**Kick-off: tabletop easel box**

Painters who work at a kitchen table, in a class or outdoors on a dry day want one case that carries their paints and then holds the work at an angle. We will make a wooden tabletop easel box for them, 20,000 a year.

**Work it holds**
- A stretched canvas up to 400 mm high, 20 mm deep and 2 kg, or an A4 pad laid landscape.
- It lies flat, and stands at three or more raised angles, from 45° or flatter to 50° or steeper. The painter raises it with one hand, with no tools or loose parts.
- With the case steadied and the canvas on it, the raised support takes a 20 N push square to its top edge.

**Storage**
- Brushes 250 mm long and tubes 15 mm thick, 1.5 kg in all.
- The painter reaches them while the canvas is up, with no more than 10 N of hand force.

**Carrying**
- Shut, it measures at most 400 x 310 x 65 mm over handle and fittings.
- Empty, it weighs at most 1.5 kg.
- It is carried in one hand. The handle takes a 100 N pull.
- Whatever closes it stays closed at any attitude and opens with one finger, at 10 N or less.

**Environment**
Heated rooms, damp sheds and cars, so the wood will see large swings of humidity. Expect drips of water, oil and thinner. It need not be watertight.

**Making it**
We are a woodware firm with saws, planers, moulders, routers, lathes, presses for gluing and a finishing room. Our usual suppliers cover board and veneer, turned and cast metal, plastics mouldings, pressings, springs and wire, textiles and leather, plating, and catalogue hardware.

The designer's answer:

**What the loads come to**

The lid is the easel, hinged along the front edge nearest the painter. At 60° the 20 N push acts 262 mm from the hinge, a moment of 5.2 N m. A 2 kg canvas adds 20 N x 88 mm, or 1.8 N m, and the lid's own weight about 0.15 N m. Whatever holds the lid up must resist about 7.1 N m there, and about 8.6 N m at 37°, where the canvas lies further out from the hinge.

The handle's 100 N is over three times the weight of the filled case. The drawer and its contents weigh about 18 N, which the closure must hold if the case is tipped front down.

**Holding the angle**

Friction hinges would be neat, but two of them would each hold 4.3 N m. Even with leaves the full 30 mm of a lid rail and screws 25 mm out, that is a 172 N pull on short screws in thin wood, and a harder push still moves the lid.

A prop in a notch gets tighter as it is pushed. Its pin sits 118 mm from the lid's hinge and the prop is 112 mm long. The four notch roots lie 93 to 175 mm behind the hinge, at a 27.5 mm pitch. Those triangles give about 60, 54, 46 and 37°. The prop's lever about the lid hinge is shortest at 60°, 86 mm, so it carries most there: 7.1 N m / 86 mm, about 83 N.

As the lid rises, the prop's tip trails forward up each ramp and drops into the next notch, so one hand is enough. If the lid were lifted past about 70°, a freely hanging prop would swing upright and come down on plain rail ahead of the first notch. Its hinge therefore lies on two seats sloping 27°, and the leaves meet after 137° of swing. The tip then comes down on the first ramp.

**An open lid, so that the prop folds into it**

A solid 10 mm lid with the prop beneath it would add 8.5 mm of height and 0.2 kg, leaving almost nothing under either limit. An open frame lets the prop lie within the lid's thickness. It takes up nearly the whole 114 mm between the middle and rear rails.

The frame is 335 x 260 mm, of 30 mm members and a 32 mm middle rail. An A4 pad standing on the ledge ends 12 mm short of the rear rail and laps each stile by only 11 mm, so two 24 mm bars back its upper part.

The ledge is 268 x 38 x 8 mm. Standing, its foot bears on the front rail, which stops it square to the lid. Folded, it rests on that rail's inner edge and dips slightly into the opening. It can do so because it is shorter than the 275 mm between the stiles. A 6 mm square lip, glued on near its free edge, catches a canvas's foot that slides outward. Folded, the lip hangs in the same opening, nearly 4 mm above the notched rail.

**Reaching the paints under a raised canvas**

An open tray under the lid would need the notched rail down its middle. That leaves two bays of about 131 x 237 mm, and neither takes a 250 mm brush straight. A deck above a drawer separates the two jobs.

The height adds up simply: 3 mm bottom, 1 mm under the drawer floor, 3 mm floor and 17 mm clear make the 24 mm walls. Above them come an 11 mm base frame and the 10 mm lid. The drawer's front bay is 275 x 111 mm for brushes, and two rear bays take tubes. The drawer has 0.75 mm of play a side.

Left free, the drawer would pull right out. A 6 mm dowel through each side wall runs in a groove routed in the drawer's side and stops it after 206 mm. The brushes then lie clear of the base frame, and so do 74 mm of the tube bays' 111 mm. Even a 75 mm tube lying right at the back shows half its length. The groove is taller than the dowel, so that the deck and not the dowel holds a drawer that tilts.

**Where the handle goes**

On the long rear side, the handle would hang the drawer front down, with its weight always on the catch. On a short side the drawer's travel is horizontal when the case is carried.

A leather strap on two swinging wire loops folds against the wall and leaves about 23 mm for fingers. Each pressed bracket takes 50 N and each of its screws 25 N, in a wall 21 mm thick.

**Closing the lid and the drawer**

One clasp design serves both. A sprung hasp drops its window over an undercut hook, so a pull draws it shut. Lid and base frame offer edges only 10 and 11 mm high, so each half of the clasp is 9 mm wide.

The spring has five coils of 0.7 mm wire, wound 15° at rest and 45° when pressed. That gives about 35 N mm, or 6 N at the 5.8 mm tail. Pressed through 30°, the hasp's bar clears the hook by 1.35 mm, and still by 0.6 mm with the drawer pushed across its play.

**Materials and how each family is made**

- **Frames, walls and drawer parts: pine.** Nearly 1.4 litres of it weigh 0.7 kg; in beech they would add nearly 0.3 kg and break the mass limit. The parts are sawn from planed strip. Base frame, side walls and drawer sides each start from one constant rebated section. Lid rails have stub tenons 3.8 mm thick in round-ended routed mortises.
- **Prop, notched rail and drawer stops: beech**, for their small contact faces.
- **Deck, bottom and drawer floor: plywood**, because wide solid boards would swell and shrink across the grain. They are plain rectangles, 4, 3 and 3 mm thick.
- **Clasps and brackets: mild steel strip**, 1 and 0.8 mm, pressed in progressive dies and brass plated. At 40,000 of each a year the dies are justified. Each piece keeps to one thickness, with screw holes clear of the bends.
- **Loops** and hasp **springs** are formed wire, and the **strap** is die-cut leather, folded round a steel sleeve at each loop.

**Bought parts**

Five 25 x 16 mm butt hinges, 32 wood screws, a 14 mm brass knob with its own screw stud, the hasp and strap rivets, and two panel pins.

**Order of assembly**

1. Glue the side walls to the bottom, then glue and pin the rear wall.
2. Glue the base frame round the deck, add the notched rail, and glue the frame on the walls.
3. Glue up the lid: bars between middle and rear rails, then one stile, the front rail and the other stile. Glue up the drawer, and glue the lip to the ledge.
4. Sand, brand the warning into the drawer front, and oil, with the stops' holes in the side walls plugged so that glue still takes there. Hinge the prop and ledge to the lid, and the lid to the case.
5. Fold and rivet the strap on the bench, thread on the brackets and screw them to the wall, swinging the strap aside for the driver.
6. Slide in the drawer and glue its two stops into the side walls. Fit the clasps last, with everything shut, so that they line up.

**Check against the brief**

- **Canvas and A4 pad:** met for size; the canvas's pull on the ledge's hinge screws is to be tested. The ledge leaves 30 mm inside its lip for a 20 mm canvas, and the canvas's centre, 200 mm up, lies below the lid's top edge at 252 mm.
- **Angles:** met. Flat, then about 37, 46, 54 and 60°, raised with one hand. Lowering takes a second hand to swing the prop back.
- **20 N on the top edge:** the prop's 83 N puts up to 39 N of shear on a hinge screw; to be tested.
- **Brushes and tubes:** met, 275 mm long and 17 mm high. Their 1.5 kg, even all at the middle of the cross wall, bends it to about 7 MPa; pine breaks near 80.
- **Drawer pull:** about 18 N x 0.4 friction = 7 N while its front slides on the table; to be tested loaded, as is taking tubes out under the standing ledge. Past a table's edge the 10 N is missed: at its stops the drawer presses on deck and bottom with about 60 and 78 N, which makes 55 N of friction. It needs rollers: a travel short enough for 10 N would leave the tubes under the deck.
- **Shut size:** met, 363 x 278 x 56 mm with strap, knob, clasp and folded ledge, against 400 x 310 x 65.
- **Mass:** met by calculation, about 1.3 kg against 1.5.
- **Handle, 100 N:** with 100 N along it, the strap sees 4.9 MPa at a rivet hole. The bracket is closest to its limit, up to 176 MPa against a typical yield of about 200. DC01 can yield at 140, so it must have thicker strip or a steel of assured yield. The strap bows in the hand and pulls harder along its length, so this is to be tested.
- **Closures:** about 6 N by calculation; opening force and staying shut when shaken are to be tested.
- **Humidity and drips:** plywood panels meet the main risk of swelling. A damp cycle, and drips of water, oil and thinner on the oiled wood, are to be tested.
- **Cost:** not costed.

**Weak spots, still open**

- The ledge is no hand rest. 50 N on its free edge would pull about 140 N on each rail screw. Nothing latches it when folded, so it can swing out while the case is carried, to 83 mm against the 65 allowed. It needs a catch, and the buyer has yet to say whether it must bear a hand.
- Nothing grips the canvas's top. A 400 mm canvas stands 148 mm above the lid's top edge, and a push up there can tip its foot away from the lid. The ledge's lip catches the foot after about 10 mm, and the test of its hinge screws must include such a push. A top clamp must be added.
- The stops keep the drawer's 18 N off the painter's feet, but at a table's edge a full drawer pulled out to them can tip the case when the lid carries only a pad. Only a warning is planned against that: "Keep 25 cm of table in front", to be branded into the drawer front beside the knob but not in the model yet. The travel must be shortened until the case stays down, and the tube bays with it, so that the tubes can still be reached.
- The stops are glued in, so the drawer can't be taken out for cleaning. They must become removable.
- The drawer clasp's screws sit in end grain, 3 mm from the front's edges, which they may split; the plate's holes must move inward, which takes a narrower hasp.
- The lid has no stay against being thrown back, and without feet the case can slide on a smooth table. Both a stay and non-slip pads are wanting.

design.py (build123d, millimetres) builds the pieces and their assembly, and ends with product, the parts list, where each made piece names the folder of its shop programs. Its other words: bodies: what moves as one, the first standing still; joins: how the copies of a body hold; joints: a tree, each at 0 in the pose drawn; after: joints that move first; holds_by: the pair that keeps a setting, or hand, or load; stops: copies that meet at the end of a range; loops: pins that close a linkage; followers: pushed along until they touch; springs: their two ends; order: each copy with the way it comes from, and how far; show: about six seconds of the product at work; set: formed after fitting; prop: only held or worked on; in_place: wound, tied or threaded where it sits; carries: the load of its use; yearly: how many are made in a year; spec: the ratings, loads, sizes and flows of such a product.

FILE: design.py
"""Tabletop easel box: a pine case with a drawer, and a framed lid that stands on a prop."""
from math import asin, atan, cos, degrees, hypot, radians, sin, tan

from build123d import *


# The frames' edges are drawn square and only broken by sanding

# Case. The front, with ledge and drawer, is +y; the handle is at -x.
LENGTH, DEPTH = 335, 260
WALL_H, BASE_T, LID_T = 24, 11, 10
FRAME_W = 30                        # stiles and rails of the lid and the base frame
REBATE_W, DECK_T = 12, 4
REAR_T = 8
RIM_W = FRAME_W - REBATE_W
SIDE_T = RIM_W + 3                  # the deck and the rails' laps bear on the side walls
PLY_T, BOTTOM_LAP = 3, 6            # bottom and drawer floor
GLUE, SAWN = 0.2, 0.6               # play in a routed joint, and round a piece that is only sawn
SEAM_Z = WALL_H + BASE_T
TOP_Z = SEAM_Z + LID_T
RAIL_L = LENGTH - 2 * FRAME_W
STILE_X, RAIL_Y = (LENGTH - FRAME_W) / 2, (DEPTH - FRAME_W) / 2

# Lid
MIDDLE_W, MIDDLE_Y = 32, 30
BAR_W, BAR_X = 24, 74
PROP_Y = MIDDLE_Y - MIDDLE_W / 2    # rear edge of the middle rail
BAR_L = PROP_Y + DEPTH / 2 - FRAME_W
MORTISE_W, MORTISE_DEPTH = 4, 12.5
TENON_L, SHOULDER, RELIEF_D = 12, 6, 3
TENON_T = MORTISE_W - GLUE
TENON_NIP = 0.5                     # a tenon's corners reach so far into the mortise's round ends, which locate it
STILE_RAILS = [(-RAIL_Y, FRAME_W), (MIDDLE_Y, MIDDLE_W), (RAIL_Y, FRAME_W)]
BARS = [(-BAR_X, BAR_W), (BAR_X, BAR_W)]
LEDGE_L, LEDGE_H, LEDGE_T, LEDGE_R, LEDGE_EASE = 268, 38, 8, 20, 1.5
KNUCKLE_OUT = 1                     # the hinge pin lies so far behind the ledge's face
LEDGE_Y = DEPTH / 2 - LEDGE_T - KNUCKLE_OUT
LEDGE_LIP_L, LEDGE_LIP = LEDGE_L - 2 * LEDGE_R, 6  # a square strip that catches the canvas's foot

# Prop and notched rail
PROP_L, PROP_W, PROP_BEVEL, PROP_TAPER, PROP_TIP, PROP_GAP = 112, 30, 18, 10, 1.5, 1
BEVEL_L = (LID_T - PROP_TIP) / sin(radians(PROP_BEVEL))
RACK_L, RACK_T = DEPTH - 2 * FRAME_W - SAWN, 5.5
NOTCH_DEPTH, NOTCH_SLOPE, NOTCH_PITCH = 3.2, 10, 27.5
NOTCH_YS = [39 - i * NOTCH_PITCH for i in range(4)]
LID_UP = 62                         # lifted so far, the lid drops its prop into the first notch, and settles at 60
PROP_SAG = degrees(asin((BASE_T - DECK_T - RACK_T) / PROP_L))  # shut, its tip lies on the rail

# Drawer
FRONT_T, DRAWER_PLAY = 15, 0.5
FRONT_Y = DEPTH / 2 - FRONT_T
FRONT_H = WALL_H - 2 * DRAWER_PLAY
SIDE_L = DEPTH - REAR_T - FRONT_T
SIDE_Y = (REAR_T - FRONT_T) / 2
DRAWER_SIDE_T, DRAWER_LAP = 8, 4
DIVIDER_T, DIVIDER_LAP = 6, 2
HEADROOM, RUNNER_H = 1, 1           # over the sides, and again over the dividers; the sides run proud of the floor
KNOB_D, KNOB_T, NECK_D, NECK_L = 14, 5, 7, 7
DRAWER_W = LENGTH - 2 * SIDE_T - 3 * DRAWER_PLAY
DRAWER_H = WALL_H - PLY_T - HEADROOM
DRAWER_L = SIDE_L - 2 + DIVIDER_T   # its sides enter the front, and end 2 short of the rear wall
DRAWER_Y = FRONT_Y + DIVIDER_T - DRAWER_L / 2
FLOOR_W = DRAWER_W - 2 * (DRAWER_SIDE_T - DRAWER_LAP)
HOUSING_W, HOUSING_X = DRAWER_SIDE_T - DRAWER_LAP + GLUE, (DRAWER_W + FLOOR_W) / 4
FLOOR_Z, GROOVE_W = PLY_T + RUNNER_H, PLY_T + 2 * GLUE
FLOOR_Y = FLOOR_Z + PLY_T / 2 - DRAWER_PLAY  # middle of the floor, from the front's lower edge
DIVIDER_Z, DIVIDER_H = FLOOR_Z + PLY_T, DRAWER_H - RUNNER_H - PLY_T - HEADROOM
BACK_Y = DRAWER_Y - (DRAWER_L - DIVIDER_T) / 2
SHORT_L = DRAWER_Y - BACK_Y - DIVIDER_T + 2 * DIVIDER_LAP - SAWN

# A dowel through each side wall runs in a groove in the drawer's side, and stops the drawer at the groove's end
STOP_D, STOP_TIP, STOP_Y, STOP_Z = 6, 2.3, 100, PLY_T + DRAWER_H / 2
STOP_GROOVE_L, STOP_GROOVE_W, STOP_GROOVE_T = 220, STOP_D + 2 * HEADROOM + 0.5, 2.5  # tall enough for the drawer to tilt
DRAWER_OUT = STOP_Y - STOP_D / 2 + STOP_GROOVE_L / 2 - DRAWER_Y

# Stock butt hinge 25 x 16
HINGE_L, LEAF_W, LEAF_T, KNUCKLE_R, HINGE_PIN = 25, 8, 0.8, 1.6, 1.5
LEDGE_HINGE_X = 96.5
LID_HINGE_X = 120
LEAF_HOLES = [(x, 5) for x in (-7.5, 7.5)]

# The prop's hinge is let in on two sloping seats, so that it shuts, and stops the prop, over the first notch's ramp.
SEAT_SLOPE, PROP_PIN_Z = 27, 1.7    # the pin lies so far above the lid's underside
PROP_SEAT_W, RAIL_SEAT_W = HINGE_L + 0.6, PROP_W + 1
ON_SEAT = Rot(-SEAT_SLOPE, 0, 0) * Rot(0, 180, 0)
PROP_STOP = 180 - 2 * SEAT_SLOPE + 2 * degrees(atan((KNUCKLE_R - LEAF_T) / LEAF_W)) - PROP_SAG

# Wood screws (countersunk DIN 7997, round-head DIN 7996): diameter, length, head, pilot
HINGE_SCREW, CLASP_SCREW, HANDLE_SCREW = (2, 8, 4, 1.3), (2, 12, 4, 1.3), (3.5, 12, 7, 2.3)
KNOB_SCREW = (3.5, 12, NECK_D, 2.3)  # the knob's own stud
PIN_D, PIN_L, PIN_HEAD, PIN_X, PIN_Z = 1.2, 20, 2, LENGTH / 2 - 3.5, 7

# Clasp: x along the seam, y across it toward the keeper, z out of the wood.
# A spring holds the hasp's window over the keeper's hook; a finger on its tail lifts it off.
CLASP_L, CLASP_W, CLASP_GAP, CLASP_T = 23, 9, 0.3, 1
KEEPER_HOLES, PLATE_HOLES = ([(x, y) for x in (-8.5, 8.5)] for y in (4.5, -5.7))
CLASP_HOLE_D, KEEPER_R, CORNER_R = 2.2, 7, 1
BEND_R, SLIT = 0.6, 1               # inside radius of bends; relief beside a bent tab
BEND = BEND_R + CLASP_T
HOOK_W, HOOK_Y, HOOK_R = 5, 6.1, 0.5
HOOK_PATH = [(-100, HOOK_R), 1.3, (145, BEND_R), 4.2]  # an undercut face, on which a pull draws the hasp shut, and a 45 degree lead-in
PIVOT_Y, PIVOT_Z, PIVOT_D, PIVOT_HOLE, EYE_R = -3.5, 3.2, 1.8, 1.9, 1
HASP_W, HASP_H, HASP_OPEN = 12, 6.4, 30  # pressed, it clears the hook wherever the drawer lies in its side play
TAIL_L, CHEEK_R, LIP_Y = 5.8, 2.15, 7.4
TAIL_Y, STEP_Y = PIVOT_Y - TAIL_L, PIVOT_Y + CHEEK_R + SLIT
HASP_PATH = [STEP_Y - TAIL_Y, (-90, BEND_R), HASP_H - CLASP_T - 2 * BEND, (90, BEND_R), LIP_Y - STEP_Y - BEND - BEND_R, (45, BEND_R), 1.5]
SIDE_PLAY = 1                       # beside the hook, and beside the keeper's screw heads
NOSE_W = 2 * (KEEPER_HOLES[1][0] - SIDE_PLAY) - CLASP_SCREW[2]
WEB_W, WINDOW_W, WINDOW_Z = HASP_W - 2 * BEND, HOOK_W + 2 * SIDE_PLAY, 3
CHEEK_PATH = [(-90, BEND_R), HASP_H - BEND - PIVOT_Z + CHEEK_R]
HEEL = (TAIL_L * sin(radians(HASP_OPEN)) - PIVOT_Z + CLASP_T) / cos(radians(HASP_OPEN))  # pressed, the cheeks' heels meet the plate
RAKE = asin(CHEEK_R / hypot(TAIL_L, HEEL)) + atan(HEEL / TAIL_L)
CHEEK = [(TAIL_Y, PIVOT_Z + HEEL), (PIVOT_Y + CHEEK_R, PIVOT_Z - CHEEK_R * (1 + sin(RAKE)) / cos(RAKE))]  # its lower edge
EYES_W, EYES_GAP = HASP_W - 2 * CLASP_T - 0.4, 5  # two eyes, with the spring between them
EYE_Y, POST_Y = PIVOT_Y + EYE_R - BEND_R, -2.1
EYE_PATH = [(90, BEND_R), PIVOT_Z - BEND, (270, EYE_R)]
POST_PATH = [(90, BEND_R), HASP_H - CLASP_T - BEND]  # the post that the released hasp rests on
SPRING_D, COIL_R, COIL_PITCH, COILS, LEG_L, SPRING_FREE = 0.7, 1.4, 0.72, 5, 4.5, 15  # torsion spring
LEG_SPREAD = [degrees(asin((h - SPRING_D / 2) / hypot(COIL_R, LEG_L)) - atan(COIL_R / LEG_L))
              for h in (PIVOT_Z - CLASP_T, HASP_H - CLASP_T - PIVOT_Z)]  # one leg lies on the plate, the other under the tail
COIL_TURN = 360 * COILS + 180 - sum(LEG_SPREAD)
COIL_L = COIL_PITCH * COIL_TURN / 360
LEGS = [Rot(-s * spread, 0, 0) * Pos(s * COIL_L / 2, -LEG_L, s * COIL_R) for s, spread in zip((-1, 1), LEG_SPREAD)]  # their tips

# Handle
HANDLE_Y, HANDLE_Z = 46, 15
BRACKET_L, BRACKET_W, BRACKET_T, BRACKET_END_R, BRACKET_CORNER = 44, 14, 0.8, 11, 2
BRACKET_HOLES, BRACKET_HOLE_D = [(x, 0) for x in (-14, 14)], 3.8
HUMP_ANGLE, HUMP_R, LOOP_Z = 45, 1.3, 1.4
FLANK = (LOOP_Z + HUMP_R - (2 * HUMP_R + BRACKET_T) * (1 - cos(radians(HUMP_ANGLE)))) / sin(radians(HUMP_ANGLE))
FOOT = BRACKET_L / 2 - FLANK * cos(radians(HUMP_ANGLE)) - (2 * HUMP_R + BRACKET_T) * sin(radians(HUMP_ANGLE))
BRACKET_PATH = [FOOT, (HUMP_ANGLE, HUMP_R), FLANK, (-2 * HUMP_ANGLE, HUMP_R), FLANK, (HUMP_ANGLE, HUMP_R), FOOT]
WIRE_D, LOOP_L, LOOP_W, LOOP_R, LOOP_GAP = 2.2, 22, 18.6, 2.2, 0.4
LOOP_LEAN = 12
STRAP_W, STRAP_T, STRAP_R, STRAP_FOLD = 14, 2, 2, 40
WAIST_W, WAIST_X = 12, 28           # it is narrower between the rivets
STRAP_GLUE = 0.1                    # the folded ends are cemented to the strap's back
SLEEVE_T, SLEEVE_WRAP = 0.8, 330    # a steel sleeve lines each fold
RIVET_X, RIVET_D, RIVET_HOLE, CAP_D, CAP_H = 35, 3, 3.1, 8, 1
TUCK = (2 * STRAP_R - STRAP_GLUE - (2 * STRAP_R + STRAP_T) * (1 - cos(radians(STRAP_FOLD)))) / sin(radians(STRAP_FOLD))
TUCK_X = HANDLE_Y - TUCK * cos(radians(STRAP_FOLD)) - (2 * STRAP_R + STRAP_T) * sin(radians(STRAP_FOLD))
STRAP_PATH = [HANDLE_Y, (180 + STRAP_FOLD, STRAP_R), TUCK, (-STRAP_FOLD, STRAP_R), TUCK_X - 0.25]

ON_Z = (Align.CENTER, Align.CENTER, Align.MIN)
SIDES = (-1, 1)


def pilots(plane, points, screw):
    """Blind pilot holes for a wood screw, in the face that the plane lies on."""
    with Locations(plane), Locations(*points):
        Hole(screw[3] / 2, screw[1] - 0.5)


def mortises(edge, rails):
    """Round-ended mortises in an edge, for rails given as (place, width)."""
    with BuildSketch(edge) as slots:
        for place, width in rails:
            with Locations((place, 0)):
                SlotCenterToCenter(width - 2 * (SHOULDER + TENON_NIP), MORTISE_W)
    extrude(slots.sketch, -MORTISE_DEPTH, mode=Mode.SUBTRACT)


def hinge_seat(y, width):
    """A sloping seat with its pilots in the underside, for a leaf that runs along +y from a pin at y."""
    seat = Plane(Pos(0, y, PROP_PIN_Z) * ON_SEAT * Pos(0, 0, -KNUCKLE_R))
    with Locations(seat):
        Box(width, 2 * LEAF_W, LID_T, align=ON_Z, mode=Mode.SUBTRACT)
    pilots(seat, LEAF_HOLES, HINGE_SCREW)


def edge_plane(y, z):
    """The long edge of a strip at y, looking outward, with its origin at the height z."""
    return Plane((0, y, z), (1, 0, 0), (0, y, 0))


def bent_section(start, heading, path, t):
    """Section of a bent strip. The path lists straights (length) and bends (angle, inside radius)."""
    with BuildSketch() as section:
        with BuildLine():
            at, way = Vector(start), Vector(1, 0).rotate(Axis.Z, heading)
            for step in path:
                line = JernArc(at, way, step[1] + t / 2, step[0]) if isinstance(step, tuple) else Line(at, at + way * step)
                at, way = line @ 1, line % 1
        trace(line_width=t)
    return section.sketch


def tenoned(length, width):
    """A lid member with a stub tenon at each end, relieved at the root for the cutter."""
    with BuildPart() as p:
        Box(length, width, LID_T, align=ON_Z)
        with BuildSketch(Plane.XY.offset((LID_T - TENON_T) / 2)):
            Rectangle(length + 2 * TENON_L, width - 2 * SHOULDER)
            with GridLocations(length + RELIEF_D, width - 2 * SHOULDER, 2, 2):
                Circle(RELIEF_D / 2, mode=Mode.SUBTRACT)
        extrude(amount=TENON_T)
    return p.part


def rebated(width, height, rebate_w, rebate_h):
    """Corners (y, z) of a moulded strip with a rebate along its lower +y edge."""
    y = width / 2
    return [(-y, 0), (y - rebate_w, 0), (y - rebate_w, rebate_h), (y, rebate_h), (y, height), (-y, height)]


BASE_SECTION = rebated(FRAME_W, BASE_T, REBATE_W, DECK_T)
WALL_SECTION = rebated(SIDE_T, WALL_H, BOTTOM_LAP, PLY_T)
DRAWER_SECTION = rebated(DRAWER_SIDE_T, DRAWER_H, DRAWER_LAP, RUNNER_H + PLY_T)
LEDGE_HOLES = [(s * LEDGE_HINGE_X + x, y) for s in SIDES for x, y in LEAF_HOLES]
LID_HOLES = [(s * LID_HINGE_X + x, y) for s in SIDES for x, y in LEAF_HOLES]


def moulding(section, length):
    with BuildPart() as p:
        with BuildSketch(Plane.YZ):
            Polygon(*section, align=None)
        extrude(amount=length / 2, both=True)
    return p.part


def board(length, width, thickness):
    with BuildPart() as p:
        Box(length, width, thickness, align=ON_Z)
    return p.part


def make_lid_stile():
    with BuildPart() as p:
        Box(DEPTH, FRAME_W, LID_T, align=ON_Z)
        mortises(edge_plane(FRAME_W / 2, LID_T / 2), STILE_RAILS)
    return p.part


def make_lid_front_rail():
    with BuildPart() as p:
        add(tenoned(RAIL_L, FRAME_W))
        pilots(Plane((0, LEDGE_Y - RAIL_Y, LID_T)), LEDGE_HOLES, HINGE_SCREW)
        pilots(edge_plane(FRAME_W / 2, 0), [(x, -y) for x, y in LID_HOLES], HINGE_SCREW)
    return p.part


def make_middle_rail():
    with BuildPart() as p:
        add(tenoned(RAIL_L, MIDDLE_W))
        mortises(edge_plane(-MIDDLE_W / 2, LID_T / 2), BARS)
        hinge_seat(-MIDDLE_W / 2, RAIL_SEAT_W)
    return p.part


def make_lid_rear_rail():
    with BuildPart() as p:
        add(tenoned(RAIL_L, FRAME_W))
        mortises(edge_plane(FRAME_W / 2, LID_T / 2), BARS)
        pilots(edge_plane(-FRAME_W / 2, 0), KEEPER_HOLES, CLASP_SCREW)
    return p.part


def make_bar():
    return tenoned(BAR_L, BAR_W)


def make_prop():
    """It runs along +y from its hinged end to a tip that is bevelled on top and tapered at both sides."""
    with BuildPart() as p:
        with BuildSketch(Plane.YZ):
            bevel = (LID_T - PROP_TIP) / tan(radians(PROP_BEVEL))
            Polygon((PROP_GAP, 0), (PROP_L, 0), (PROP_L, PROP_TIP), (PROP_L - bevel, LID_T), (PROP_GAP, LID_T), align=None)
        extrude(amount=PROP_W / 2, both=True)
        with BuildSketch(Plane(Location((0, PROP_L, PROP_TIP), (-PROP_BEVEL, 0, 0)))):
            with Locations((PROP_W / 2, -BEVEL_L)):
                Rectangle(LID_T, PROP_W, rotation=PROP_TAPER, align=Align.MIN)
            mirror(about=Plane.YZ)
        extrude(amount=2 * LID_T, both=True, mode=Mode.SUBTRACT)
        hinge_seat(0, PROP_SEAT_W)
    return p.part


def make_ledge():
    """It lies flat, with its hinged edge on y = 0."""
    with BuildPart() as p:
        with BuildSketch() as outline:
            Rectangle(LEDGE_L, LEDGE_H, align=(Align.CENTER, Align.MIN))
            fillet(outline.vertices().group_by(Axis.Y)[-1], LEDGE_R)
        extrude(amount=LEDGE_T)
        fillet([e for e in p.edges() if e.center().Y > 1 and e.bounding_box().size.Z < 1], LEDGE_EASE)
        with GridLocations(2 * LEDGE_HINGE_X, 0, 2, 1):  # hinge recesses
            Box(HINGE_L + 2 * GLUE, 4 * KNUCKLE_R, LEDGE_T, align=ON_Z, mode=Mode.SUBTRACT)
        pilots(Plane.XZ.offset(-2 * KNUCKLE_R), [(x, LEDGE_T + KNUCKLE_OUT - y) for x, y in LEDGE_HOLES], HINGE_SCREW)
    return p.part


def make_ledge_lip():
    return board(LEDGE_LIP_L, LEDGE_LIP, LEDGE_LIP)


def make_base_stile():
    return moulding(BASE_SECTION, DEPTH)


def base_rail(holes, screw):
    """Its ends lap into the stiles' rebates."""
    with BuildPart() as p:
        add(moulding(BASE_SECTION, RAIL_L + 2 * REBATE_W))
        with Locations((0, 0, DECK_T)), GridLocations(RAIL_L + REBATE_W, 0, 2, 1):
            Box(REBATE_W, FRAME_W, BASE_T, align=ON_Z, mode=Mode.SUBTRACT)
        pilots(edge_plane(-FRAME_W / 2, BASE_T), holes, screw)
    return p.part


def make_base_front_rail():
    return base_rail([(x, -y) for x, y in LID_HOLES], HINGE_SCREW)


def make_base_rear_rail():
    return base_rail(PLATE_HOLES, CLASP_SCREW)


def make_deck():
    return board(LENGTH - 2 * RIM_W - SAWN, DEPTH - 2 * RIM_W - SAWN, DECK_T)


def make_notched_rail():
    """Each notch is a ramp that falls rearward to a face square to it."""
    with BuildPart() as p:
        Box(PROP_W, RACK_L, RACK_T, align=ON_Z)
        with BuildSketch(Plane.YZ):
            with Locations(*[(y, RACK_T - NOTCH_DEPTH) for y in NOTCH_YS]):
                Rectangle(NOTCH_PITCH, RACK_T, rotation=NOTCH_SLOPE, align=Align.MIN)
        extrude(amount=PROP_W / 2, both=True, mode=Mode.SUBTRACT)
    return p.part


def side_wall(front):
    """It is bored for the drawer's stop near its front end, which lies at +x or -x."""
    with BuildPart() as p:
        add(moulding(WALL_SECTION, SIDE_L))
        with Locations(edge_plane(-SIDE_T / 2, STOP_Z)), Locations((front * (STOP_Y - SIDE_Y), 0)):
            Hole(STOP_D / 2)
    return p.part


def make_side_wall():
    return side_wall(1)


def make_handle_wall():
    with BuildPart() as p:
        add(side_wall(-1))
        pilots(edge_plane(-SIDE_T / 2, WALL_H / 2), [(y - SIDE_L / 2, x) for x, y in KEEPER_HOLES], CLASP_SCREW)
        pilots(edge_plane(-SIDE_T / 2, HANDLE_Z), [(SIDE_Y + s * HANDLE_Y + x, y) for s in SIDES for x, y in BRACKET_HOLES], HANDLE_SCREW)
    return p.part


def make_rear_wall():
    with BuildPart() as p:
        Box(LENGTH, REAR_T, WALL_H, align=ON_Z)
        with Locations(edge_plane(-REAR_T / 2, PIN_Z)), GridLocations(2 * PIN_X, 0, 2, 1):
            CounterSinkHole(PIN_D / 2, PIN_HEAD / 2, counter_sink_angle=90)
    return p.part


def make_bottom():
    return board(LENGTH - 2 * (SIDE_T - BOTTOM_LAP) - SAWN, SIDE_L - SAWN, PLY_T)


def make_drawer_front():
    """It lies on its outer face; its lower edge is on y = 0."""
    with BuildPart() as p:
        Box(LENGTH, FRONT_H, FRONT_T, align=(Align.CENTER, Align.MIN, Align.MIN))
        with BuildSketch(Plane.XY.offset(FRONT_T)):  # housings for the sides and groove for the floor
            with Locations((0, FRONT_H / 2)), GridLocations(2 * HOUSING_X, 0, 2, 1):
                Rectangle(HOUSING_W, FRONT_H)
            with Locations((0, FLOOR_Y)):
                Rectangle(FLOOR_W, GROOVE_W)
        extrude(amount=-DIVIDER_T, mode=Mode.SUBTRACT)
        pilots(Plane((0, FRONT_H / 2, 0), z_dir=(0, 0, -1)), [(0, 0)], KNOB_SCREW)
        pilots(Plane((-LENGTH / 2, FRONT_H / 2, FRONT_T), (0, -1, 0), (-1, 0, 0)), PLATE_HOLES, CLASP_SCREW)
    return p.part

def make_drawer_side():  # rebated at both ends and housed in the middle
    with BuildPart() as p:
        add(moulding(DRAWER_SECTION, DRAWER_L))
        with BuildSketch(edge_plane(-DRAWER_SIDE_T / 2, DRAWER_H / 2)):  # groove for the stop, in the outer face
            SlotOverall(STOP_GROOVE_L, STOP_GROOVE_W)
        extrude(amount=-STOP_GROOVE_T, mode=Mode.SUBTRACT)
        for x, width in ((DIVIDER_T - DRAWER_L) / 2, DIVIDER_T), (0, DIVIDER_T + GLUE), ((DRAWER_L - DIVIDER_T) / 2, DIVIDER_T):
            with Locations((x, DRAWER_SIDE_T / 2, 0)):
                Box(width, 2 * DRAWER_LAP, DRAWER_H, align=ON_Z, mode=Mode.SUBTRACT)
    return p.part


def make_cross_wall():  # the drawer's back and its long divider
    with BuildPart() as p:
        Box(FLOOR_W - SAWN, DIVIDER_T, DIVIDER_H, align=ON_Z)
        with Locations((0, DIVIDER_T / 2, 0)):
            Box(DIVIDER_T + GLUE, 2 * DIVIDER_LAP, DIVIDER_H, align=ON_Z, mode=Mode.SUBTRACT)
    return p.part


def make_short_divider():
    return board(SHORT_L, DIVIDER_T, DIVIDER_H)


def make_drawer_floor():
    return board(FLOOR_W, DRAWER_L, PLY_T)


def make_drawer_stop():
    with BuildPart() as p:
        Cylinder(STOP_D / 2, SIDE_T + STOP_TIP, align=ON_Z)
    return p.part


def make_keeper():
    with BuildPart() as p:
        with BuildSketch() as outline:
            with Locations((0, CLASP_GAP)):
                Rectangle(CLASP_L, CLASP_W, align=(Align.CENTER, Align.MIN))
            fillet(outline.vertices().group_by(Axis.Y)[0], CORNER_R)
            fillet(outline.vertices().group_by(Axis.Y)[-1], KEEPER_R)
            Rectangle(HOOK_W + 2 * SLIT, 2 * HOOK_Y, mode=Mode.SUBTRACT)
            with Locations(*[(s * (HOOK_W + SLIT) / 2, HOOK_Y) for s in SIDES]):
                Circle(SLIT / 2, mode=Mode.SUBTRACT)
            with Locations(*KEEPER_HOLES):
                Circle(CLASP_HOLE_D / 2, mode=Mode.SUBTRACT)
        extrude(amount=CLASP_T)
        extrude(Plane.YZ * bent_section((HOOK_Y, CLASP_T / 2), 180, HOOK_PATH, CLASP_T), HOOK_W / 2, both=True)
    return p.part

def make_clasp_plate():
    with BuildPart() as p:
        with BuildSketch():
            with Locations((0, -CLASP_GAP)):
                RectangleRounded(CLASP_L, CLASP_W, CORNER_R, align=(Align.CENTER, Align.MAX))
            with Locations((0, EYE_Y)):
                Rectangle(EYES_W + 2 * SLIT, CLASP_W, align=(Align.CENTER, Align.MIN), mode=Mode.SUBTRACT)
                Rectangle(EYES_GAP - 2 * SLIT, POST_Y - EYE_Y, align=(Align.CENTER, Align.MIN))
            with Locations(*[(s * x / 2, EYE_Y) for s in SIDES for x in (EYES_W + SLIT, EYES_GAP - SLIT)]):
                Circle(SLIT / 2, mode=Mode.SUBTRACT)
            with Locations(*PLATE_HOLES):
                Circle(CLASP_HOLE_D / 2, mode=Mode.SUBTRACT)
        extrude(amount=CLASP_T)
        for x in -EYES_W / 2, EYES_GAP / 2:
            extrude(Plane.YZ.offset(x) * bent_section((EYE_Y, CLASP_T / 2), 0, EYE_PATH, CLASP_T), (EYES_W - EYES_GAP) / 2, (1, 0, 0))
        extrude(Plane.YZ * bent_section((POST_Y, CLASP_T / 2), 0, POST_PATH, CLASP_T), EYES_GAP / 2 - SLIT, both=True)
    return p.part


def make_hasp():
    """A web with two cheeks on the pivot, stepping down to a frame round the keeper's hook."""
    with BuildPart() as p:
        extrude(Plane.YZ * bent_section((TAIL_Y, HASP_H - CLASP_T / 2), 0, HASP_PATH, CLASP_T), NOSE_W / 2, both=True)
        fillet([e for e in p.edges() if e.center().Y > LIP_Y + 1 and abs(e.length - CLASP_T) < 0.01], CORNER_R)
        with BuildSketch():
            with Locations((0, (STEP_Y + HOOK_Y) / 2)):
                RectangleRounded(WINDOW_W, HOOK_Y - STEP_Y, SLIT / 2)
        extrude(amount=WINDOW_Z, mode=Mode.SUBTRACT)
        with BuildSketch():
            with Locations((0, TAIL_Y)), GridLocations(HASP_W, 0, 2, 1):
                Rectangle(HASP_W - WEB_W, STEP_Y - TAIL_Y, align=(Align.CENTER, Align.MIN))
            with Locations((0, STEP_Y - SLIT / 2)), GridLocations(WEB_W, 0, 2, 1):
                Circle(SLIT / 2)
        extrude(amount=HASP_H, mode=Mode.SUBTRACT)
        with BuildPart():
            extrude(Plane.XZ * bent_section((WEB_W / 2, HASP_H - CLASP_T / 2), 0, CHEEK_PATH, CLASP_T), CLASP_L, both=True)
            with BuildSketch(Plane.YZ) as side:
                Polygon(*CHEEK, *[(y, HASP_H) for y, _ in CHEEK[::-1]], align=None)
                fillet(side.vertices().sort_by(Axis.Y)[0], CHEEK_R)
                with Locations((PIVOT_Y, PIVOT_Z)):
                    Circle(PIVOT_HOLE / 2, mode=Mode.SUBTRACT)
            extrude(amount=HASP_W, mode=Mode.INTERSECT)
            mirror(about=Plane.YZ)
    return p.part


def make_hasp_spring():
    """Its axis is x."""
    with BuildPart() as p:
        with BuildSketch():
            with Locations((0, COIL_R)):
                Rectangle(COIL_L + SPRING_D, SPRING_D)
        revolve(axis=Axis.X)
        with Locations(*LEGS):
            Cylinder(SPRING_D / 2 - 0.01, LEG_L, rotation=(-90, 0, 0), align=ON_Z)
    return p.part


def make_bracket():
    with BuildPart() as p:
        extrude(Plane.XZ * bent_section((-BRACKET_L / 2, BRACKET_T / 2), 0, BRACKET_PATH, BRACKET_T), BRACKET_W / 2, both=True)
        with BuildSketch() as outline:
            SlotOverall(BRACKET_L, 2 * BRACKET_END_R)
            Rectangle(BRACKET_L + 1, BRACKET_W, mode=Mode.INTERSECT)
            fillet([v for v in outline.vertices() if abs(v.Y) > 1], BRACKET_CORNER)
            with Locations(*BRACKET_HOLES):
                Circle(BRACKET_HOLE_D / 2, mode=Mode.SUBTRACT)
        extrude(amount=BRACKET_W, mode=Mode.INTERSECT)
    return p.part


def make_loop():
    """Its ends meet at the origin, under the bracket."""
    y = LOOP_W / 2
    with BuildPart() as p:
        with BuildLine():
            FilletPolyline((0, LOOP_GAP / 2), (0, y), (LOOP_L, y), (LOOP_L, -y), (0, -y), (0, -LOOP_GAP / 2), radius=LOOP_R)
        with BuildSketch(Plane.XZ.offset(-LOOP_GAP / 2)):
            Circle(WIRE_D / 2)
        sweep()
    return p.part


def make_strap():
    """Both ends are folded back round the loops and riveted."""
    with BuildPart() as p:
        extrude(Plane.XZ * bent_section((0, -STRAP_R - STRAP_T / 2), 0, STRAP_PATH, STRAP_T), STRAP_W / 2, both=True)
        with BuildSketch():
            Polygon((0, WAIST_W / 2), (WAIST_X, WAIST_W / 2), (TUCK_X, STRAP_W / 2), (0, STRAP_W / 2), align=None)
            mirror(about=Plane.XZ)
        extrude(amount=STRAP_W, both=True, mode=Mode.SUBTRACT)
        mirror(about=Plane.YZ)
        with GridLocations(2 * RIVET_X, 0, 2, 1):
            Hole(RIVET_HOLE / 2)
    return p.part


def make_sleeve():
    """Its axis is y; its seam faces -x, the strap's middle."""
    with BuildPart() as p:
        with BuildSketch(Plane.XY.rotated((0, -SLEEVE_WRAP / 2, 0))):
            with Locations((STRAP_R - SLEEVE_T / 2, 0)):
                Rectangle(SLEEVE_T, STRAP_W)
        revolve(axis=Axis.Y, revolution_arc=SLEEVE_WRAP)
    return p.part


def hinge_half(knuckles, bore):
    """The axis is x; the leaf runs to +y, with its back on z = -KNUCKLE_R."""
    with BuildPart() as p:
        with BuildSketch(Plane.XY.offset(-KNUCKLE_R)):
            with Locations((0, LEAF_W)):
                Rectangle(HINGE_L, LEAF_W - KNUCKLE_R - 0.1, align=(Align.CENTER, Align.MAX))
            with Locations(*knuckles):
                Rectangle(HINGE_L / 3 - 0.1, LEAF_W, align=(Align.CENTER, Align.MIN))
        extrude(amount=LEAF_T)
        with Locations(*knuckles):
            Cylinder(KNUCKLE_R, HINGE_L / 3 - 0.1, rotation=(0, 90, 0))
        Cylinder(bore / 2, HINGE_L, rotation=(0, 90, 0), mode=Mode.SUBTRACT)
        with Locations((0, 0, LEAF_T - KNUCKLE_R)), Locations(*LEAF_HOLES):
            CounterSinkHole(HINGE_SCREW[0] / 2 + 0.1, HINGE_SCREW[2] / 2, counter_sink_angle=90)
    return p.part


def make_hinge_leaf():
    return hinge_half([(s * HINGE_L / 3, 0) for s in SIDES], HINGE_PIN)


def make_hinge_flap():
    return hinge_half([(0, 0)], HINGE_PIN + 0.1)


def make_hinge_pin():
    with BuildPart() as p:
        Cylinder(HINGE_PIN / 2, HINGE_L, rotation=(0, 90, 0))
    return p.part


def make_screw(screw, round_head):
    d, length, head, _ = screw
    top, neck = (0.35 * head, 0) if round_head else (0, (d - head) / 2)
    with BuildPart() as p:
        with BuildSketch(Plane.XZ):
            with BuildLine():
                Polyline((0, top), (0, -length), (0.1, -length), (d / 2, 1.2 * d - length), (d / 2, neck), (head / 2, 0))
                if round_head:
                    RadiusArc((head / 2, 0), (0, top), -0.54 * head)
                else:
                    Line((head / 2, 0), (0, 0))
            make_face()
        revolve(axis=Axis.Z)
        with Locations((0, 0, top)):  # cross recess
            for turn in 0, 90:
                Box(0.5 * head, 0.12 * head, 0.4 * head, rotation=(0, 0, turn), mode=Mode.SUBTRACT)
    return p.part


def make_knob():
    d, length, *_ = KNOB_SCREW
    with BuildPart() as p:
        with BuildSketch(Plane.XZ) as section:
            Polygon((0, -length), (0.1, -length), (d / 2, 1.2 * d - length), (d / 2, 0), (NECK_D / 2, 0), (NECK_D / 2, NECK_L),
                    (KNOB_D / 2, NECK_L), (KNOB_D / 2, NECK_L + KNOB_T), (0, NECK_L + KNOB_T), align=None)
            fillet([v for v in section.vertices() if v.Y > 0 and v.X > 0], 0.3 * KNOB_T)
        revolve(axis=Axis.Z)
    return p.part


def make_rivet(d, grip, head, height):
    """As set: a domed head on each side of the grip."""
    with BuildPart() as p:
        with BuildSketch(Plane.XZ):
            Rectangle(d / 2, grip, align=(Align.MIN, Align.MAX))
            with BuildLine():
                SagittaArc((-head / 2, 0), (head / 2, 0), height)
                Line((-head / 2, 0), (head / 2, 0))
            make_face()
            mirror(about=Plane.XZ.offset(grip / 2))
            split(bisect_by=Plane.YZ)
        revolve(axis=Axis.Z)
    return p.part


def make_panel_pin():
    with BuildPart() as p:
        Cylinder(PIN_D / 2, PIN_L, align=(Align.CENTER, Align.CENTER, Align.MAX))
        chamfer(p.edges().sort_by(Axis.Z)[0], 0.4 * PIN_D)
        Cone(PIN_D / 2, PIN_HEAD / 2, (PIN_HEAD - PIN_D) / 2, align=(Align.CENTER, Align.CENTER, Align.MAX))
    return p.part


# Hinges (fixed leaf, moving flap), clasps and brackets in their places
LID_AXIS = (0, DEPTH / 2 + KNUCKLE_R, SEAM_Z)
PROP_AXIS = (0, PROP_Y, SEAM_Z + PROP_PIN_Z)
LEDGE_AXIS = (0, LEDGE_Y, TOP_Z + KNUCKLE_R)
LID_HINGES = [Pos(s * LID_HINGE_X, 0, 0) * Location(LID_AXIS, (-90, 0, 0)) for s in SIDES]
PROP_HINGE = Pos(PROP_AXIS) * ON_SEAT
LEDGE_HINGES = [Pos(s * LEDGE_HINGE_X, 0, 0) * Pos(LEDGE_AXIS) for s in SIDES]
PROP_PLACE = Location(PROP_AXIS, (PROP_SAG, 0, 0)) * Rot(0, 0, 180)
LEAVES = [*LID_HINGES, PROP_HINGE, *LEDGE_HINGES]
FLAPS = [*[h * Rot(0, 0, 180) for h in LID_HINGES], PROP_PLACE * ON_SEAT, *[h * Rot(0, 180, 0) for h in LEDGE_HINGES]]
CLASPS = [Plane((0, -DEPTH / 2, SEAM_Z), (1, 0, 0), (0, -1, 0)).location,
          Plane((-LENGTH / 2, FRONT_Y, WALL_H / 2), (0, 0, -1), (-1, 0, 0)).location]
HANDLE = Plane((-LENGTH / 2, 0, HANDLE_Z), (0, -1, 0), (-1, 0, 0)).location
BRACKETS = [HANDLE * Pos(s * HANDLE_Y, 0, 0) for s in SIDES]
STRAP = HANDLE * Pos(LOOP_L * sin(radians(LOOP_LEAN)), 0, LOOP_Z + LOOP_L * cos(radians(LOOP_LEAN))) * Rot(180, 0, 0)
GRIP = 2 * STRAP_T + STRAP_GLUE
PIVOTS = [c * Pos(0, PIVOT_Y, PIVOT_Z) for c in CLASPS]

if __name__ == "__main__":
    lid_stile, bar, base_stile = make_lid_stile(), make_bar(), make_base_stile()
    drawer_side, cross_wall, spring, sleeve = make_drawer_side(), make_cross_wall(), make_hasp_spring(), make_sleeve()
    leaf, flap, keeper, plate, hasp = make_hinge_leaf(), make_hinge_flap(), make_keeper(), make_clasp_plate(), make_hasp()
    hinge_pin, bracket, loop, pin = make_hinge_pin(), make_bracket(), make_loop(), make_panel_pin()
    drawer_stop = make_drawer_stop()
    hinge_screw, clasp_screw, handle_screw = make_screw(HINGE_SCREW, False), make_screw(CLASP_SCREW, True), make_screw(HANDLE_SCREW, True)
    pivot, rivet = make_rivet(PIVOT_D, HASP_W, 1.75 * PIVOT_D, 0.6 * PIVOT_D), make_rivet(RIVET_D, GRIP, CAP_D, CAP_H)
    assembly = Compound(children=[
        Location((-(LENGTH - SIDE_T) / 2, SIDE_Y, 0), (0, 0, -90)) * make_handle_wall(),  # Handle wall-1
        Location(((LENGTH - SIDE_T) / 2, SIDE_Y, 0), (0, 0, 90)) * make_side_wall(),  # Side wall-1
        Location((0, (REAR_T - DEPTH) / 2, 0)) * make_rear_wall(),  # Rear wall-1
        Location((0, SIDE_Y - SAWN / 2, 0)) * make_bottom(),  # Bottom-1
        *[Location((s * PIN_X, -DEPTH / 2, PIN_Z), (90, 0, 0)) * pin for s in SIDES],  # Panel pin
        *[Location((s * STILE_X, 0, WALL_H), (0, 0, s * 90)) * base_stile for s in SIDES],  # Base stile
        Location((0, RAIL_Y, WALL_H), (0, 0, 180)) * make_base_front_rail(),  # Base front rail-1
        Location((0, -RAIL_Y, WALL_H)) * make_base_rear_rail(),  # Base rear rail-1
        Location((0, 0, WALL_H)) * make_deck(),  # Deck-1
        Location((0, 0, WALL_H + DECK_T)) * make_notched_rail(),  # Notched rail-1
        Location((-STILE_X, 0, TOP_Z), (180, 0, -90)) * lid_stile,  # Lid stile-1
        Location((STILE_X, 0, SEAM_Z), (0, 0, 90)) * lid_stile,  # Lid stile-2
        Location((0, RAIL_Y, SEAM_Z)) * make_lid_front_rail(),  # Lid front rail-1
        Location((0, MIDDLE_Y, SEAM_Z)) * make_middle_rail(),  # Middle rail-1
        Location((0, -RAIL_Y, SEAM_Z)) * make_lid_rear_rail(),  # Lid rear rail-1
        *[Location((s * BAR_X, PROP_Y - BAR_L / 2, SEAM_Z), (0, 0, 90)) * bar for s in SIDES],  # Bar
        PROP_PLACE * Pos(0, 0, -PROP_PIN_Z) * make_prop(),  # Prop-1
        Location((0, DEPTH / 2, TOP_Z), (90, 0, 0)) * make_ledge(),  # Ledge-1
        Location((0, DEPTH / 2 - LEDGE_T - LEDGE_LIP / 2, TOP_Z + LEDGE_H - LEDGE_EASE - LEDGE_LIP)) * make_ledge_lip(),  # Ledge lip-1
        Location((0, DEPTH / 2, DRAWER_PLAY), (90, 0, 0)) * make_drawer_front(),  # Drawer front-1
        *[Location((s * (DRAWER_W - DRAWER_SIDE_T) / 2, DRAWER_Y, PLY_T), (0, 0, s * 90)) * drawer_side for s in SIDES],  # Drawer side
        Location((0, DRAWER_Y, FLOOR_Z)) * make_drawer_floor(),  # Drawer floor-1
        Location((0, BACK_Y, DIVIDER_Z)) * cross_wall,  # Cross wall-1
        Location((0, DRAWER_Y, DIVIDER_Z), (0, 0, 180)) * cross_wall,  # Cross wall-2
        Location((0, (BACK_Y + DRAWER_Y) / 2, DIVIDER_Z), (0, 0, 90)) * make_short_divider(),  # Short divider-1
        *[Location((s * LENGTH / 2, STOP_Y, STOP_Z), (0, -s * 90, 0)) * drawer_stop for s in SIDES],  # Drawer stop
        Location((0, DEPTH / 2, WALL_H / 2), (-90, 0, 0)) * make_knob(),  # Knob-1
        *[h * leaf for h in LEAVES],  # Hinge leaf
        *[h * flap for h in FLAPS],  # Hinge flap
        *[h * hinge_pin for h in LEAVES],  # Hinge pin
        *[h * Pos(x, y, LEAF_T - KNUCKLE_R) * hinge_screw for h in LEAVES + FLAPS for x, y in LEAF_HOLES],  # Hinge screw
        *[c * keeper for c in CLASPS],  # Keeper
        *[c * plate for c in CLASPS],  # Clasp plate
        *[c * hasp for c in CLASPS],  # Hasp
        *[c * spring for c in PIVOTS],  # Hasp spring
        *[c * Location((HASP_W / 2, 0, 0), (0, 90, 0)) * pivot for c in PIVOTS],  # Hasp rivet
        *[c * Pos(x, y, CLASP_T) * clasp_screw for holes in (KEEPER_HOLES, PLATE_HOLES) for c in CLASPS for x, y in holes],  # Clasp screw
        *[b * bracket for b in BRACKETS],  # Bracket
        *[b * Pos(x, y, BRACKET_T) * handle_screw for b in BRACKETS for x, y in BRACKET_HOLES],  # Bracket screw
        *[b * Location((0, 0, LOOP_Z), (0, LOOP_LEAN - 90, 0)) * loop for b in BRACKETS],  # Loop
        STRAP * make_strap(),  # Strap-1
        *[STRAP * Rot(0, 0, turn) * Pos(HANDLE_Y, 0, 0) * sleeve for turn in (180, 0)],  # Sleeve
        *[STRAP * Pos(s * RIVET_X, 0, GRIP - STRAP_R - STRAP_T) * rivet for s in SIDES],  # Strap rivet
    ])


def copies(name, *numbers):
    return [f"{name}-{n}" for n in numbers]


def made(names, material, finish, **more):
    return {n: {"folder": n.lower().replace(" ", "_"), "material": material, "finish": finish, **more} for n in names}


def screwed(screw, name="round-head wood screw DIN 7996", material="mild steel S235"):
    d, length, *_ = screw
    return {"bought": f"{name} {d}x{length}", "material": material, "finish": "brass",
            "threads": [{"male": True, "d": d, "pitch": -0.45 * d, "from": [0, 0, -1], "to": [0, 0, -length]}]}


def put(names, way, travel=30):
    return {"put": names, "from": list(way), "travel": travel}


def out_of(place, way=(0, 0, 1)):
    """A direction of a fitting's own, in the product's frame."""
    return list((place * Pos(way)).position - place.position)


def leaves(*numbers):
    return copies("Hinge leaf", *numbers) + copies("Hinge pin", *numbers) + screws("Hinge screw", *numbers)


def flaps(*numbers):
    return copies("Hinge flap", *numbers) + flap_screws(*numbers)


def screws(name, *pairs):
    return [f"{name}-{2 * n - i}" for n in pairs for i in (1, 0)]


def flap_screws(*numbers):
    return screws("Hinge screw", *[len(LEAVES) + n for n in numbers])


def hinge(n):
    return [f"Hinge {half}-{n}" for half in ("leaf", "flap", "pin")]

UP, DOWN, FRONT, REAR, LEFT, RIGHT = (0, 0, 1), (0, 0, -1), (0, 1, 0), (0, -1, 0), (-1, 0, 0), (1, 0, 0)
HINGE = {"bought": "butt hinge 25 x 16, brass-plated steel", "material": "steel DC01", "finish": "brass"}
LID_OPEN = 139                      # thrown right back, the ledge meets the table
LEDGE_FOLD = 97                     # the ledge lies on the front rail
LOOP_FOLD = 81                      # the strap lies on a bracket
SWING = [-LOOP_FOLD - LOOP_LEAN, LOOP_FOLD - LOOP_LEAN]
HASPS = {"lid hasp": "case", "drawer hasp": "drawer"}  # and what each is mounted on

product = {
    "name": "Tabletop easel box",
    "yearly": 20000,
    "pieces": {
        **made(["Handle wall", "Side wall", "Rear wall", "Base stile", "Base front rail", "Base rear rail",
                "Lid stile", "Lid front rail", "Middle rail", "Lid rear rail", "Bar", "Ledge", "Ledge lip",
                "Drawer front", "Drawer side", "Cross wall", "Short divider"], "pine", "pine"),
        **made(["Prop", "Notched rail", "Drawer stop"], "beech", "beech"),
        **made(["Deck", "Bottom", "Drawer floor"], "plywood", "cherry"),
        **made(["Keeper", "Clasp plate", "Hasp", "Bracket"], "steel DC01", "brass"),
        **made(["Hasp spring"], "stainless spring steel 301", "stainless steel", flexible=True),
        **made(["Loop"], "mild steel S235", "brass"),
        **made(["Sleeve"], "galvanised steel DX51D", "zinc steel", set=True),
        **made(["Strap"], "leather", "#6b3428 leather"),
        "Hinge leaf": HINGE, "Hinge flap": HINGE, "Hinge pin": HINGE,
        "Hinge screw": {"bought": "WOOD {}x{}".format(*HINGE_SCREW), "material": "mild steel S235", "finish": "brass"},
        "Clasp screw": screwed(CLASP_SCREW), "Bracket screw": screwed(HANDLE_SCREW),
        "Knob": screwed(KNOB_SCREW, f"brass drawer knob {KNOB_D} mm with wood-screw stud", "brass C360"),
        "Hasp rivet": {"bought": f"RIVET {PIVOT_D}x{HASP_W}", "finish": "brass"},  # named by its grip as set; its shank comes 14 long
        "Strap rivet": {"bought": f"double-cap rivet {CAP_D} mm", "material": "brass C260", "finish": "brass", "set": True},
        "Panel pin": {"bought": f"nail {PIN_D}x{PIN_L}", "material": "mild steel S235", "finish": "blackened steel"},
    },
    "bodies": {
        "case": ["Handle wall-1"],
        "lid": [*copies("Lid stile", 1, 2), "Lid front rail-1", "Middle rail-1", "Lid rear rail-1", *copies("Bar", 1, 2),
                *flaps(1, 2), *leaves(3, 4, 5), "Keeper-1", *screws("Clasp screw", 1)],
        "prop": ["Prop-1", *flaps(3)],
        "ledge": ["Ledge-1", "Ledge lip-1", *flaps(4, 5)],
        "drawer": ["Drawer front-1", *copies("Drawer side", 1, 2), "Drawer floor-1", *copies("Cross wall", 1, 2), "Short divider-1",
                   "Knob-1", "Clasp plate-2", "Hasp spring-2", *screws("Clasp screw", 4)],
        **{name: [f"Hasp-{n}", f"Hasp rivet-{n}"] for n, name in enumerate(HASPS, 1)},
        "front loop": ["Loop-1"], "rear loop": ["Loop-2"],
        "strap": ["Strap-1", *copies("Sleeve", 1, 2), *copies("Strap rivet", 1, 2)],  # in the hand it bows and the loops lean in
    },
    "joins": [[a, b, "glue"] for a, others in {
        "Bottom-1": ["Handle wall-1", "Side wall-1", "Rear wall-1"],
        "Rear wall-1": ["Handle wall-1", "Side wall-1", "Base rear rail-1"],
        "Deck-1": [*copies("Base stile", 1, 2), "Base front rail-1", "Base rear rail-1", "Notched rail-1", "Handle wall-1", "Side wall-1"],
        "Base stile-1": ["Base front rail-1", "Base rear rail-1", "Handle wall-1"],
        "Base stile-2": ["Base front rail-1", "Base rear rail-1", "Side wall-1"],
        **{s: ["Lid front rail-1", "Middle rail-1", "Lid rear rail-1"] for s in copies("Lid stile", 1, 2)},
        **{b: ["Middle rail-1", "Lid rear rail-1"] for b in copies("Bar", 1, 2)},
        **{s: ["Drawer front-1", "Drawer floor-1", *copies("Cross wall", 1, 2)] for s in copies("Drawer side", 1, 2)},
        "Drawer floor-1": ["Drawer front-1", *copies("Cross wall", 1, 2)],
        "Short divider-1": copies("Cross wall", 1, 2),
        "Ledge-1": ["Ledge lip-1"],
        "Handle wall-1": ["Drawer stop-1"],
        "Side wall-1": ["Drawer stop-2"],
        "Strap-1": copies("Sleeve", 1, 2),
    }.items() for b in others]
    + [[f"Hasp rivet-{n}", f"Hasp-{n}", "stake"] for n in (1, 2)] + [[r, "Strap-1", "stake"] for r in copies("Strap rivet", 1, 2)],

    "joints": [
        *[{"name": name, "type": "hinge", "on": on, "moves": name, "at": c.position, "axis": out_of(c, RIGHT), "range": [0, HASP_OPEN]}
          for (name, on), c in zip(HASPS.items(), PIVOTS)],
        {"name": "lid", "type": "hinge", "on": "case", "moves": "lid", "at": LID_AXIS, "axis": LEFT, "range": [0, LID_OPEN],
         "after": {"lid hasp": HASP_OPEN}, "holds_by": ["Prop-1", "Notched rail-1"]},
        {"name": "prop", "type": "hinge", "on": "lid", "moves": "prop", "at": PROP_AXIS, "axis": RIGHT, "range": [0, PROP_STOP]},
        {"name": "ledge", "type": "hinge", "on": "lid", "moves": "ledge", "at": LEDGE_AXIS, "axis": RIGHT, "range": [0, LEDGE_FOLD], "holds_by": "hand"},
        {"name": "drawer", "type": "slide", "on": "case", "moves": "drawer", "at": [0, FRONT_Y, PLY_T], "axis": FRONT, "range": [0, DRAWER_OUT],
         "after": {"drawer hasp": HASP_OPEN}, "holds_by": ["Hasp-2", "Keeper-2"]},
        {"name": "handle", "type": "hinge", "on": "case", "moves": "front loop", "at": (BRACKETS[0] * Pos(0, 0, LOOP_Z)).position, "axis": UP,
         "range": SWING, "holds_by": "hand"},
        {"name": "rear loop", "type": "hinge", "on": "case", "moves": "rear loop", "at": (BRACKETS[1] * Pos(0, 0, LOOP_Z)).position, "axis": UP},
        {"name": "strap", "type": "hinge", "on": "front loop", "moves": "strap", "at": (STRAP * Pos(-HANDLE_Y, 0, 0)).position, "axis": UP},
    ],
    "loops": [{"between": ["strap", "rear loop"], "at": (STRAP * Pos(HANDLE_Y, 0, 0)).position, "axis": UP}],
    "springs": [{"copy": f"Hasp spring-{n}", "from": [on, (c * LEGS[0]).position], "to": [name, (c * LEGS[1]).position]}
                for n, (name, on), c in zip((1, 2), HASPS.items(), PIVOTS)],
    # The prop trails on the rail as the lid rises; past the first notch it hangs on its stop, and a finger lifts it to lower the lid
    "followers": [{"joint": "prop", "between": ["Prop-1", "Notched rail-1"], "toward": 1}],
    "stops": [{"joint": "lid", "at": 0, "between": ["Lid rear rail-1", "Base rear rail-1"]},
              {"joint": "prop", "at": PROP_STOP, "between": ["Hinge flap-3", "Hinge leaf-3"]},
              {"joint": "ledge", "at": 0, "between": ["Ledge-1", "Lid front rail-1"]},
              {"joint": "drawer", "at": 0, "between": ["Drawer front-1", "Side wall-1"]},
              *[{"joint": "drawer", "at": DRAWER_OUT, "between": [f"Drawer side-{n}", f"Drawer stop-{n}"]} for n in (1, 2)],
              *[{"joint": name, "at": at, "between": [f"Hasp-{n}", f"Clasp plate-{n}"]} for n, name in enumerate(HASPS, 1) for at in (0, HASP_OPEN)]],
    "order": [
        {"put": ["Bottom-1"]}, put(["Handle wall-1", "Side wall-1"], UP), put(["Rear wall-1"], REAR), put(copies("Panel pin", 1, 2), REAR),
        {"group": "base frame", "steps": [{"put": ["Deck-1"]}, put(["Base front rail-1", "Base rear rail-1"], UP),
                                          put(copies("Base stile", 1, 2), UP), put(["Notched rail-1"], UP)]},
        put(["@base frame"], UP),
        {"group": "ledge", "steps": [{"put": ["Ledge-1"]}, put(["Ledge lip-1"], REAR), put(copies("Hinge flap", 4, 5), DOWN), put(flap_screws(4, 5), DOWN)]},
        {"group": "lid", "steps": [
            {"put": ["Middle rail-1"]}, put(copies("Bar", 1, 2), REAR), put(["Lid rear rail-1"], REAR), put(["Lid stile-1"], LEFT),
            put(["Lid front rail-1"], RIGHT), put(["Lid stile-2"], RIGHT),
            put(hinge(3), DOWN), put(screws("Hinge screw", 3), out_of(LEAVES[2])), put(["Prop-1"], UP), put(flap_screws(3), out_of(FLAPS[2])),
            put(copies("Hinge leaf", 4, 5), UP), put(screws("Hinge screw", 4, 5), UP), put(["@ledge"], UP),
            put(["Hinge pin-4"], LEFT, 80), put(["Hinge pin-5"], RIGHT, 80)]},
        put(["@lid"], UP), put(hinge(1), FRONT), put(hinge(2), FRONT), put(screws("Hinge screw", 1, 2) + flap_screws(1, 2), FRONT),
        {"group": "handle", "steps": [
            {"put": copies("Loop", 1, 2)}, put(["Sleeve-1"], FRONT), put(["Sleeve-2"], REAR),
            {"put": ["Strap-1"], "in_place": "wound"},  # each end is folded once round its sleeve
            put(copies("Strap rivet", 1, 2), LEFT),  # post and cap come from either side and are pressed together
            *[{"put": [f"Bracket-{n}"], "path": [[-4, 0, 0], [0, s * BRACKET_L, 0]]} for n, s in ((1, 1), (2, -1))]]},
        put(["@handle"], LEFT),
        {"put": screws("Bracket screw", 1, 2), "path": [[-14, 0, 0], [0, 0, 30]]},  # the strap is swung aside for the driver
        {"group": "drawer", "steps": [{"put": ["Drawer floor-1"]}, put(copies("Drawer side", 1, 2), UP), put(copies("Cross wall", 1, 2), UP),
                                      put(["Short divider-1"], UP), put(["Drawer front-1"], FRONT), put(["Knob-1"], FRONT)]},
        put(["@drawer"], FRONT, DEPTH), put(["Drawer stop-1"], LEFT), put(["Drawer stop-2"], RIGHT),
        *[step for n, c in enumerate(CLASPS, 1) for step in (
            put([f"Keeper-{n}"], out_of(c)), put(screws("Clasp screw", n), out_of(c)),
            {"group": f"clasp {n}", "steps": [{"put": [f"Clasp plate-{n}"]}, put([f"Hasp spring-{n}"], out_of(c)),
                                              put([f"Hasp-{n}"], out_of(c)), put([f"Hasp rivet-{n}"], out_of(c, RIGHT))]},
            put([f"@clasp {n}"], out_of(c)), put(screws("Clasp screw", len(CLASPS) + n), out_of(c)))],
    ],
    "show": [{"move": {"ledge": LEDGE_FOLD, "handle": SWING[0]}, "seconds": 0.7}, {"move": {"ledge": 0, "lid hasp": HASP_OPEN}, "seconds": 0.8},
             {"move": {"lid": 10}, "seconds": 0.5}, {"move": {"lid": LID_UP + 3, "lid hasp": 0}, "seconds": 1.8},
             {"move": {"lid": LID_UP, "drawer hasp": HASP_OPEN}, "seconds": 0.5},
             {"move": {"drawer": 30}, "seconds": 0.4}, {"move": {"drawer": 150, "drawer hasp": 0}, "seconds": 1.3}],
    # A 2 kg canvas pushes the ledge toward the front once the lid is up; the drawer holds 1.5 kg.
    "carries": [{"on": ["Ledge-1"], "newtons": 20, "way": FRONT}, {"on": ["Drawer floor-1"], "newtons": 15}],
    "spec": {"size": [None, None, TOP_Z + LEDGE_H], "loads": [{"on": "Strap-1", "newtons": 100, "way": LEFT}, {"joint": "lid", "newtons": 20}]},
}
